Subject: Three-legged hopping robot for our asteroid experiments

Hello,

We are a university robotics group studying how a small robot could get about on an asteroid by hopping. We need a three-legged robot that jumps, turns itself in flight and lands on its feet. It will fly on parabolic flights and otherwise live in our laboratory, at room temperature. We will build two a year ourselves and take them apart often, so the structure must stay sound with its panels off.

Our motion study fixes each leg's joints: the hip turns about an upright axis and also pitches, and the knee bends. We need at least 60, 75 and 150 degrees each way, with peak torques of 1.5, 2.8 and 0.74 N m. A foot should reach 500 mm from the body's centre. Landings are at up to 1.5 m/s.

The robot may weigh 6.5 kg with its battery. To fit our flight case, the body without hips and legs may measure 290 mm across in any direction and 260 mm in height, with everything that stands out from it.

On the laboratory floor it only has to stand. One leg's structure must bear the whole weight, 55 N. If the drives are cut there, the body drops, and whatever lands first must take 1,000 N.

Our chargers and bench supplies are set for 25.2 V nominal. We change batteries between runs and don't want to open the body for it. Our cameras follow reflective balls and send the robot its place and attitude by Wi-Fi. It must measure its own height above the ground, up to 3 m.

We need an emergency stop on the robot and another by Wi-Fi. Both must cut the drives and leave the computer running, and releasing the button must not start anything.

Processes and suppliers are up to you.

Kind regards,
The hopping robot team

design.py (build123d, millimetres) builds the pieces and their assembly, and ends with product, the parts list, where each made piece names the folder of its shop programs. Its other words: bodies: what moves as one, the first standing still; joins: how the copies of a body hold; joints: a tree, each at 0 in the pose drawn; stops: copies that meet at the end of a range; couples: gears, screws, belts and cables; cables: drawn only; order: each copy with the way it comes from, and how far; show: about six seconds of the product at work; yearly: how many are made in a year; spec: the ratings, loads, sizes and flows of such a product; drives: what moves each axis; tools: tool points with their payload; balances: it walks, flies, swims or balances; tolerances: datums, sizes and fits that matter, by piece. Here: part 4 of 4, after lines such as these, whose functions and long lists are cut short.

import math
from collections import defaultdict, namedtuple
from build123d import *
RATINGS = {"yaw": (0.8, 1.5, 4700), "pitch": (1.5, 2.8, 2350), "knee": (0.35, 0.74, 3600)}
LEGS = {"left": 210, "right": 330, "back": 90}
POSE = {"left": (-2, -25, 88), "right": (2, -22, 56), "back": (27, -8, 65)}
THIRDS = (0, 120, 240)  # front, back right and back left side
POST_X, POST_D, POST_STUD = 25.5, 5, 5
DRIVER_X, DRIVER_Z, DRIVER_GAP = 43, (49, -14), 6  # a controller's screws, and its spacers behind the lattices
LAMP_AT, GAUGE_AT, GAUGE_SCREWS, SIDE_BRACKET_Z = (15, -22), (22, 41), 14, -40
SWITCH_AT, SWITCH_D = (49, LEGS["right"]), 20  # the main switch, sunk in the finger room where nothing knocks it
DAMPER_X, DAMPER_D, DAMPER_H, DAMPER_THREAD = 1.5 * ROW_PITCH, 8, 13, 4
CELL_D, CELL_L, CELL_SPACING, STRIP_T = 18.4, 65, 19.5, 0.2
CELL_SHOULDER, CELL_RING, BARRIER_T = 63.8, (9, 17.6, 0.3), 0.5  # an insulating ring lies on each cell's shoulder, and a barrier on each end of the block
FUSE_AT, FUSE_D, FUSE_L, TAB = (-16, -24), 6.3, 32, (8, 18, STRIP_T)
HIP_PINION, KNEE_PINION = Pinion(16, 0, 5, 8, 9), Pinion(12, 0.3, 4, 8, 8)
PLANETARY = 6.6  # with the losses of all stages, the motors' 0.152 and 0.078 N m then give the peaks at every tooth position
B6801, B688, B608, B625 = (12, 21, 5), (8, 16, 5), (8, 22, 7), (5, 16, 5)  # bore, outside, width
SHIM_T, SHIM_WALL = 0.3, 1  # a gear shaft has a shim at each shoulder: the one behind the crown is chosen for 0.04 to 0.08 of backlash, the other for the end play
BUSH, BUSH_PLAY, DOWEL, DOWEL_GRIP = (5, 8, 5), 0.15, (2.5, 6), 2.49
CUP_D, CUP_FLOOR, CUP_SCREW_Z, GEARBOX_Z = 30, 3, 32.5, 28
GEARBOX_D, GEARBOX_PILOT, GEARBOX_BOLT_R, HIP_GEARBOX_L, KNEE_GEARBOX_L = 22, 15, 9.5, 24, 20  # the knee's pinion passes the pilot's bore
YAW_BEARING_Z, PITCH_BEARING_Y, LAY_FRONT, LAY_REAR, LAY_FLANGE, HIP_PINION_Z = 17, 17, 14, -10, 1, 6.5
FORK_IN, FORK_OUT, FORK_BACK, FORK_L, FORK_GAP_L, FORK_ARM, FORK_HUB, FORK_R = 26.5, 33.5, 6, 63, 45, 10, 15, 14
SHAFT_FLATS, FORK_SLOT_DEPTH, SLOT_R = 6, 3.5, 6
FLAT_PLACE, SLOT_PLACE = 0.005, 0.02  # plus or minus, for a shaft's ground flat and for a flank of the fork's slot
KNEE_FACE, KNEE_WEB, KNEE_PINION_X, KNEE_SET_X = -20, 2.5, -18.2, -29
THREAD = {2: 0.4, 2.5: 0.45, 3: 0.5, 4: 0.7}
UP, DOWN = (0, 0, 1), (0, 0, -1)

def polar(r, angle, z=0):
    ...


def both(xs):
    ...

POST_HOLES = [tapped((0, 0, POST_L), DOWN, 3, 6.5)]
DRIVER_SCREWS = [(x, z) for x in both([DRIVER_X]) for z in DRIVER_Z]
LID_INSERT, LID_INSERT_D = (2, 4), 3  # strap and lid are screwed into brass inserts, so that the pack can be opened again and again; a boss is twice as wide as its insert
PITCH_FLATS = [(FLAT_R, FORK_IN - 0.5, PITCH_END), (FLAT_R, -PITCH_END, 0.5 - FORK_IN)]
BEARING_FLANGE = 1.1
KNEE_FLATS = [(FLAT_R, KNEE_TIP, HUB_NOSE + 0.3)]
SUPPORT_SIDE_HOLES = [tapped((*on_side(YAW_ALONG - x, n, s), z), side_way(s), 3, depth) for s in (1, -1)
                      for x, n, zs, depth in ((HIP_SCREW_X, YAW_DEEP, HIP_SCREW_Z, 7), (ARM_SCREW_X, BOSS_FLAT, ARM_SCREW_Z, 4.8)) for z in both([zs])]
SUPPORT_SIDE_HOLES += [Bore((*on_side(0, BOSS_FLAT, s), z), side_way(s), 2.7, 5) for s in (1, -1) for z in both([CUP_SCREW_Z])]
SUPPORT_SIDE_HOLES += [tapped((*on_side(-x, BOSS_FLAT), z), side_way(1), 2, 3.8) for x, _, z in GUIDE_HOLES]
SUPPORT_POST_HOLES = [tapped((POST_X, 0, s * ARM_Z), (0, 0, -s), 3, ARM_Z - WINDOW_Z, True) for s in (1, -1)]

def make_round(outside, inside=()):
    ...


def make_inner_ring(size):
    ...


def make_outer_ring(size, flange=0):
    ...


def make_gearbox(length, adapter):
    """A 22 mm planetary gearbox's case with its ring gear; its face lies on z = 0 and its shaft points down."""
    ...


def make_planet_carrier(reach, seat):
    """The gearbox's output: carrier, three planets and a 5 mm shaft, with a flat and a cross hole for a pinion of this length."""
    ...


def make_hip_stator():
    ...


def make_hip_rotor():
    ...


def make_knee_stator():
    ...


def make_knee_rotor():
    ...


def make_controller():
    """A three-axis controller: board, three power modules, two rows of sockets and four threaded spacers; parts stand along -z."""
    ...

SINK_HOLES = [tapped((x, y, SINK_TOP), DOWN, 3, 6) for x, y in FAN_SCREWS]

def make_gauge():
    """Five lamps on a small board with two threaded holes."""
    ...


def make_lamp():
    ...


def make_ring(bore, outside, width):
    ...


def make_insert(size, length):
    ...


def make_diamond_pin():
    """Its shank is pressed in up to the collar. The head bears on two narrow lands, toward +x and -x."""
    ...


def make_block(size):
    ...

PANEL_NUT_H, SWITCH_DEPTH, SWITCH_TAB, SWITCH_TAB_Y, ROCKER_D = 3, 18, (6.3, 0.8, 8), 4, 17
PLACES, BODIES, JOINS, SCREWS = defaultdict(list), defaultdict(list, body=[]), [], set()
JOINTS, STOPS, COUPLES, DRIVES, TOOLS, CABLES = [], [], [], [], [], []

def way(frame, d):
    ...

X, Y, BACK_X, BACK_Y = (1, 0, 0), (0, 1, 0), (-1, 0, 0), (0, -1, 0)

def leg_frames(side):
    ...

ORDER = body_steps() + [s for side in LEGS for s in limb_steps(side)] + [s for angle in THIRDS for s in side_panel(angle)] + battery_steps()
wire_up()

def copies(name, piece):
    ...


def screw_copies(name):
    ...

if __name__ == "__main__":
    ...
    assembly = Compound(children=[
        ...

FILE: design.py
        *copies("Bearing 688 inner ring", make_inner_ring(B688)),  # Bearing 688 inner ring
        *copies("Bearing 688 outer ring", make_outer_ring(B688)),  # Bearing 688 outer ring
        *copies("Bearing 608 inner ring", make_inner_ring(B608)),  # Bearing 608 inner ring
        *copies("Bearing 608 outer ring", make_outer_ring(B608)),  # Bearing 608 outer ring
        *copies("Bearing F688 inner ring", make_inner_ring(B688)),  # Bearing F688 inner ring
        *copies("Bearing F688 outer ring", make_outer_ring(B688, BEARING_FLANGE)),  # Bearing F688 outer ring
        *copies("Bearing F625 inner ring", make_inner_ring(B625)),  # Bearing F625 inner ring
        *copies("Bearing F625 outer ring", make_outer_ring(B625, LAY_FLANGE)),  # Bearing F625 outer ring
        *copies("Cell strip", make_block((26, 8, STRIP_T))),  # Cell strip
        *copies("Cell tab", make_block(TAB)),  # Cell tab
        *copies("Cell", make_round([(17.6, 0), (CELL_D, 0.5), (CELL_D, CELL_SHOULDER - 0.5), (17.6, CELL_SHOULDER), (6.6, CELL_SHOULDER), (6.6, CELL_L)])),  # Cell
        *copies("Charge gauge", make_gauge()),  # Charge gauge
        *copies("Dowel", make_round([(2, 0), (DOWEL[0], 0.25), (DOWEL[0], DOWEL[1] - 0.25), (2, DOWEL[1])])),  # Dowel
        *copies("Diamond pin", make_diamond_pin()),  # Diamond pin
        *copies("Lid insert", make_insert(*LID_INSERT)),  # Lid insert
        *copies("Hip gearbox case", make_gearbox(HIP_GEARBOX_L, True)),  # Hip gearbox case
        *copies("Hip gearbox output", make_planet_carrier(GEARBOX_Z - HIP_PINION_Z, HIP_PINION.length)),  # Hip gearbox output
        *copies("Hip motor rotor", make_hip_rotor()),  # Hip motor rotor
        *copies("Hip motor stator", make_hip_stator()),  # Hip motor stator
        *copies("Insert", make_insert(3, 5)),  # Insert
        *copies("Knee gearbox case", make_gearbox(KNEE_GEARBOX_L, False)),  # Knee gearbox case
        *copies("Knee gearbox output", make_planet_carrier(KNEE_PINION_X + KNEE_PINION.length - KNEE_FACE, KNEE_PINION.length)),  # Knee gearbox output
        *copies("Knee motor rotor", make_knee_rotor()),  # Knee motor rotor
        *copies("Knee motor stator", make_knee_stator()),  # Knee motor stator
        *copies("Motor controller", make_controller()),  # Motor controller
        *copies("Status lamp", make_lamp()),  # Status lamp
        *copies("Stop button nut", make_ring(16, 20, PANEL_NUT_H)),  # Stop button nut
        *screw_copies("Button screw M3x10"),  # Button screw M3x10
        *screw_copies("Button screw M3x14"),  # Button screw M3x14
        *screw_copies("Button screw M3x4"),  # Button screw M3x4
        *screw_copies("Button screw M3x5"),  # Button screw M3x5
        *screw_copies("Button screw M3x8"),  # Button screw M3x8
        *screw_copies("Button screw M4x10"),  # Button screw M4x10
        *screw_copies("Button screw M4x8"),  # Button screw M4x8
        *screw_copies("Cap screw M2.5x8"),  # Cap screw M2.5x8
        *screw_copies("Cap screw M2x6"),  # Cap screw M2x6
        *screw_copies("Cap screw M2x8"),  # Cap screw M2x8
        *screw_copies("Countersunk screw M2x6"),  # Countersunk screw M2x6
        *screw_copies("Countersunk screw M3x8"),  # Countersunk screw M3x8
        *screw_copies("Countersunk screw M4x10"),  # Countersunk screw M4x10
        *screw_copies("Pan screw M2x5"),  # Pan screw M2x5
        *screw_copies("Pan screw M2x8"),  # Pan screw M2x8
        *screw_copies("Set screw M2x3"),  # Set screw M2x3
        *screw_copies("Tapping screw 2.2x6.5"),  # Tapping screw 2.2x6.5
        *screw_copies("Tapping screw 2.9x9.5"),  # Tapping screw 2.9x9.5
    ])


def made(material, finish, *names, **more):
    return {n: {"folder": n.lower().replace(" ", "_"), "material": material, "finish": finish, **more} for n in names}


def thread(d, start, end, male=False, pitch=None):
    return {"male": male, "d": d, "pitch": pitch or THREAD[d], "from": list(start), "to": list(end)}


def threads(holes):
    return [thread(h.tap, h.at, Vector(h.at) + Vector(h.way) * h.threaded) for h in holes if h.tap]


def ground_flats(spans):
    return [{"at": [0, y, (z0 + z1) / 2], "place": FLAT_PLACE} for r, z0, z1 in spans for y in both([r])]


def bought(name, finish, grams, material="steel", **more):
    return {"bought": name, "finish": finish, "grams": grams, "material": material, **more}


ALLOY, GEAR_STEEL, SHAFT_STEEL, BLACK = "aluminium 7075-T6", "case-hardening steel 16MnCr5", "alloy steel 42CrMo4", "#1b1c1b plastic"
MOTOR_EXTRAS = f"with Hall sensors, built-in 12-bit single-turn absolute encoder and 22 mm planetary gearbox {PLANETARY}:1, its shaft with a flat and a cross hole"
HIP_MOTOR, KNEE_MOTOR = f"flat brushless motor 42.8 mm 24 V 50 W {MOTOR_EXTRAS}", f"brushless motor 22 mm 24 V 40 W {MOTOR_EXTRAS}"
STOP_BUTTON = "latching emergency stop button 16 mm with a short body, two normally closed contacts, 30 V 1 A"
MAIN_SWITCH = "round rocker switch for a 20 mm hole, single pole, 30 V DC 20 A, with 6.3 mm tabs"
# Every bearing has rubber seals: all but the layshaft's front one close an opening of a gear room.
SEALED_BEARINGS = [("ball", "688", "8x16x5", (1.2, 2.8)), ("ball", "608", "8x22x7", (3.5, 8.5)), ("ball", "6801", "12x21x5", (2, 4)), ("flanged ball", "F625", "5x16x5", (1.3, 4)), ("flanged ball", "F688", "8x16x5", (1.2, 3.2))]
GEARBOX_THREADS = [thread(2, polar(GEARBOX_BOLT_R, a), polar(GEARBOX_BOLT_R, a, 5)) for a in THIRDS]
SHOW = [((0, 20, -130), 1.2), ((0, -50, -25), 0.5), ((35, -10, 40), 1), ((-35, 25, -60), 1.1), ((0, 5, -110), 1)]

product = {
    "name": "Three-legged low-gravity hopping robot",
    "yearly": 2,
    "pieces": {  # the bright alloy pieces are anodised without dye
        **made(ALLOY, "aluminium", "Frame", "Hip case", "Hip cover", "Gearbox cup", "Thigh tube", "Shin hub", "Knee washer", "Fork", "Knee housing", "Knee cap"),

        **made(ALLOY, "aluminium", "Post", threads=[thread(3, (0, 0, -1), (0, 0, -POST_STUD), True), *threads(POST_HOLES)]),
        **made(ALLOY, "aluminium", "Hip support", threads=threads(SUPPORT_POST_HOLES + SUPPORT_SIDE_HOLES)),
        **made(GEAR_STEEL, "steel", "Hip pinion", "Knee pinion", "Differential crown", "Pitch crown", "Knee crown"),
        **made(SHAFT_STEEL, "steel", "Layshaft", "Pitch shaft", "Knee shaft"),
        **made(ALLOY, "#1b1c1b anodised aluminium", "Lattice", "Strut", "Spider"),
        **made("PA12", BLACK, "Side cover", "Service cover", "Rail", "Top cover", "Bottom cover", "Carrier base", "Carrier deck", "Battery case", "Strap", "Lead guide", "Fork clip", "Cell holder", "Socket keeper"),
        **made("card", "#4f6f62 plastic", "Barrier"),
        **made("PA12", "#a5a5a5 plastic", "Shin", "Battery lid"),
        **made("PA12", "#d6d4d0 plastic", "Bracket"),
        **made("rubber NR", "black rubber", "Foot"),
        **made("FR4", "green", "Power board"),
        "Hip gearbox case": bought(HIP_MOTOR, "steel", 62, threads=GEARBOX_THREADS),
        "Hip gearbox output": bought(HIP_MOTOR, "steel", 16),
        "Hip motor stator": bought(HIP_MOTOR, "aluminium", 60),
        "Hip motor board": bought(HIP_MOTOR, "green plastic", 5, "FR4"),
        "Hip motor rotor": bought(HIP_MOTOR, "blackened steel", 47),
        "Knee gearbox case": bought(KNEE_MOTOR, "steel", 36, threads=GEARBOX_THREADS),
        "Knee gearbox output": bought(KNEE_MOTOR, "steel", 15),
        "Knee motor stator": bought(KNEE_MOTOR, "blackened steel", 85),
        "Knee motor rotor": bought(KNEE_MOTOR, "steel", 28),
        **{f"Bearing {n} {ring} ring": bought(f"{kind} bearing {n}-2RS {size}", "steel", g) for kind, n, size, grams in SEALED_BEARINGS for ring, g in zip(("inner", "outer"), grams)},
        "Motor controller": bought("three-axis EtherCAT motor controller 24 V class, 5 A an axis and 15 A peak, with encoder inputs and a separate logic supply", BLACK, 85, "FR4",
                                   threads=[thread(2, (x, y, DRIVER_GAP), (x, y, 0)) for x, y in DRIVER_SCREWS]),
        "Computer": bought("single-board computer with graphics processor, Wi-Fi and heat sink 5 V 10 W", "black paint", 110, "aluminium", threads=threads(SINK_HOLES)),
        "Fan": bought("fan 40 x 40 x 10, 5 V 0.6 W, 11 m3/h", BLACK, 14, "PBT-GF30"),
        "Antenna": bought("self-adhesive flat Wi-Fi antenna 2.4 and 5 GHz with coaxial lead", BLACK, 1, "FR4"),
        "Lead plug": bought("keyed crimp plug, 12 ways, 5 A", "white plastic", 1, "PA6"),
        "Range sensor": bought("time-of-flight range sensor module 4 m 5 V", "green plastic", 2, "FR4"),
        "Battery manager": bought("battery management and protection board 7S 30 A with thermistor", "green plastic", 22, "FR4"),
        "Charge gauge": bought("five-lamp battery gauge module 7S", "red plastic", 3, "FR4", threads=[thread(2, (x, 0, 0), (x, 0, -4)) for x in both([GAUGE_SCREWS])]),
        "Stop button": bought(STOP_BUTTON, "red plastic", 14, "PA6", threads=[thread(16, (0, 0, 0), (0, 0, -7), True, 1)]),
        "Stop button nut": bought("panel nut M16x1", BLACK, 1, "PA6", threads=[thread(16, (0, 0, 0), (0, 0, PANEL_NUT_H), False, 1)]),
        "Main switch": bought(MAIN_SWITCH, BLACK, 7, "PA6", threads=[thread(SWITCH_D, (0, 0, 0), (0, 0, -10), True, 1.5)]),
        "Main switch rocker": bought(MAIN_SWITCH, "#3c3d3c plastic", 1, "PA6"),
        "Main switch nut": bought("panel nut M20x1.5", BLACK, 1, "PA6", threads=[thread(SWITCH_D, (0, 0, 0), (0, 0, PANEL_NUT_H), False, 1.5)]),
        "Cover plug": bought("keyed crimp plug, 6 ways, 2 A", "white plastic", 0.4, "PA6"),
        "Cover socket": bought("keyed crimp socket with a flange, 6 ways, 2 A", "white plastic", 0.5, "PA6"),
        "Pack fuse": bought("sleeved cartridge fuse 6.3 x 32 with solder ends, 30 A 32 V", "white plastic", 3, "glass"),
        "Insulating ring": bought("self-adhesive fish-paper insulating ring for an 18650 cell", "#4f6f62 plastic", 0.06, "card"),
        "Spring pin": bought("coiled spring pin ISO 8750 1.5 x 8", "blackened steel", 0.08, "spring steel"),
        **{f"Shim {d}": bought(f"shim ring {d} x {d + 2 * SHIM_WALL}, from a set of 0.2 to 0.4 in steps of 0.02", "stainless steel", 0.05, "stainless steel 304") for d in (B625[0], B688[0])},
        "Yaw bumper": bought("self-adhesive rubber bumper 5 x 10 x 2", "black rubber", 0.1, "rubber"),
        "Status lamp": {"bought": "LED 3", "finish": "green plastic"},
        "Cell": bought("lithium-ion cell 18650 3.6 V 3 Ah 30 A in a sleeved, nickel-plated steel can", "steel", 46, "steel DC01"),
        "Cell strip": bought("nickel-plated steel cell strip 0.2 x 8 x 26", "steel", 0.4, "steel DC01"),
        "Cell tab": bought("nickel-plated steel cell strip 0.2 x 8 x 18", "steel", 0.3, "steel DC01"),
        "Damper": bought("rubber bobbin damper 8 x 13, M3 both ends", "black rubber", 1.8, "rubber", threads=[thread(3, (0, 0, 0), (0, 0, DAMPER_THREAD)), thread(3, (0, 0, DAMPER_H), (0, 0, DAMPER_H - DAMPER_THREAD))]),
        "Grommet": bought("rubber grommet for a 5 mm cable, an 11 mm hole and a 3 mm wall", "black rubber", 0.7, "rubber"),
        "Lead tie": bought("nylon cable tie 2.5 mm", BLACK, 0.1, "PA6"),
        "Foam pad": bought("self-adhesive foam disc 6 x 3", "black rubber", 0.02, "foam"),
        "Shin tape": bought("adhesive cloth tape 25 mm", BLACK, 0.4, "fabric"),
        "Thigh tape": bought("adhesive cloth tape 19 mm, wound over foam tape", "#3c3d3c plastic", 8, "foam"),
        "Bush": bought("solid bronze bush 5 x 8 x 5", "brass", 1.3, "phosphor bronze"),
        "Large washer": bought("large washer DIN 9021 M4, 4.3 x 12 x 1", "stainless steel", 0.8, "stainless steel 304"),
        "Eye screw": bought("eye screw M3 x 8", "stainless steel", 1.5, "stainless steel 304", threads=[thread(3, (0, 0, 0), (0, 0, -8), True)]),
        "Battery plug": bought("connector XT30(2+2), 15 A and 30 A peak, the half with shrouded contacts", "yellow plastic", 2, "PA6"),
        "Battery socket": bought("connector XT30(2+2), 15 A and 30 A peak, the half with pins, with mounting ears", "yellow plastic", 2, "PA6"),
        "Top marker": bought("reflective half-ball marker 14 mm on an adhesive base", "#b4b4b0 plastic", 1, "ABS"),
        "Marker": bought("reflective marker ball 16 mm on an adhesive base", "#b4b4b0 plastic", 2, "ABS"),
        "Insert": {"bought": "INSERT M3x5"},
        "Lid insert": {"bought": "INSERT M2x4"},
        "Dowel": {"bought": "ISO2338 2.5x6"},
        "Diamond pin": bought("hardened diamond locating pin with collar, shank 2.5 m6 x 2.3, collar 3 x 0.5, head 2.48 x 3.2", "steel", 0.2),
        **{name: {"bought": f"{kind} {name.split()[-1]}", "finish": "stainless steel"} for name, kind, d, length in sorted(SCREWS)},
        "Countersunk screw M2x6": {"bought": "ISO10642 M2x6 10.9", "finish": "blackened steel"},  # high-tensile: they hold the crowns, in grease
    },
    # The shafts' flats are ground, the fork's slots finished from one zero and the hub's bore broached, so that each goes on by hand with 0.04 of room.
    "tolerances": {
        "Pitch shaft": {"general": "ISO 2768-mK", "features": ground_flats(PITCH_FLATS)},
        "Knee shaft": {"general": "ISO 2768-mK", "features": ground_flats(KNEE_FLATS)},
        "Fork": {"general": "ISO 2768-mK", "features": [{"at": [0, y, z], "place": SLOT_PLACE} for y in both([FORK_IN + 1]) for z in both([SHAFT_FLATS / 2])]},
    },
    "bodies": dict(BODIES),
    "joins": JOINS,  # the cells' strips are spot-welded; tapes, foam, bumpers, fish paper, antenna and markers stick by their own adhesive
    # Every joint ends on a soft stop: the yaw on a bumper, the pitch with the thigh's wrap on a rail, the knee with the shin on that wrap. In use the controllers stay 2 degrees short of them.
    # They also keep a folding shin off the body and, while a thigh is lower than -50 degrees, its yaw under +20, clear of the knee's lead.
    # Each motor's encoder reads its angle within one turn, which is 27 degrees of knee or pitch, to 0.014 degrees at the joint. After switching on, each leg finds its turns from any pose:
    # it creeps, with a limited torque, up to the top rail, folds its knee downward, and with the thigh level swings to a bumper. The stops tell the turn, and stored offsets give the exact zero.
    # The drives are armed only if every encoder reads its stored angle there within 3 degrees of the joint, so an obstacle isn't taken for a stop. Stopping the motors loses no count.
    "joints": JOINTS,
    "stops": STOPS,
    "couples": COUPLES,
    "drives": DRIVES,
    "tools": TOOLS,
    "balances": True,
    # Rails:
    #   PACK   25.2 V (29.4 V full): seven cells with a balance lead from each strip, through a 30 A fuse at the last cell, the management board, the plug under the pack
    #          and the main switch in the top cover, to the power board's 15 A fuse. The main switch cuts everything, without a tool.
    #   MOTOR  25.2 V, 12 A steady and 24 A for the moment of a jump: from PACK through two transistors in series, a 7 A fuse for each leg and a lead of 2 x 1 mm2 to its controller.
    #          The stop button's first contact lies in one transistor's gate circuit, and its second clears a latch there: releasing the button starts nothing.
    #          The supervisor sees the stop, tries each transistor before it arms the latch, and brings the rail up through the other one in 12 ms, once a second at most.
    #          When the operator's stop comes by Wi-Fi, or that link or the computer falls silent, it clears the latch and opens both transistors; each is off within 0.5 ms.
    #          Braking current flows back to the pack; from 30.2 V a chopper leads up to 6 A into a resistor, which is the controllers' braking limit. They must bear 31 V.
    #   VIN    25.2 V, 2 A fuse, on with the main switch, damped and clamped against its closing: the three controllers' logic by a lead each, the gauge and the converter.
    #   5 V    3 A: the power board's converter, for the computer with its fan, the supervisor, the range sensors and the lamps.
    # Each controller drives one leg: both hip motors by a lead each (three phases, Hall sensors and encoder), the knee motor likewise by the white loop. There are no brakes.
    # EtherCAT runs from the computer through the three controllers. Commands, and the body's place and attitude from the cameras that follow the markers, come by Wi-Fi.
    # The range sensors, the lamps, the gauge, the stop button and the management board's alarm plug into the power board, whose data lead, a USB serial cable with 5 V logic,
    # goes to the computer. A lead of several cores is drawn as one, and plugs other than the knee leads' and the side covers' are left out
    "cables": CABLES,
    "order": ORDER,
    "show": [{"move": {f"{side} {joint}": angle - drawn for side in LEGS for joint, angle, drawn in zip(("yaw", "pitch", "knee"), angles, POSE[side])}, "seconds": seconds} for angles, seconds in SHOW]
    + [{"move": {f"{side} {joint}": 0 for side in LEGS for joint in ("yaw", "pitch", "knee")}, "seconds": 1.2}],
    "spec": {"grams": 5600, "volts": 25.2,
             "loads": [{"joint": f"left {joint}", "newton_metres": peak} for joint, (_, peak, _) in RATINGS.items()]
             + [{"on": "Bracket-1", "at": [0, 0, 0], "newtons": 1000, "way": list(UP)}]
             + [{"on": TOOLS[0]["on"], "at": TOOLS[0]["at"], "newtons": 55, "way": way(leg_frames("left")[4], BACK_X)}]},  # the whole weight on one foot tries the leg's strength; the drives are sized for low gravity, and yield to it
}
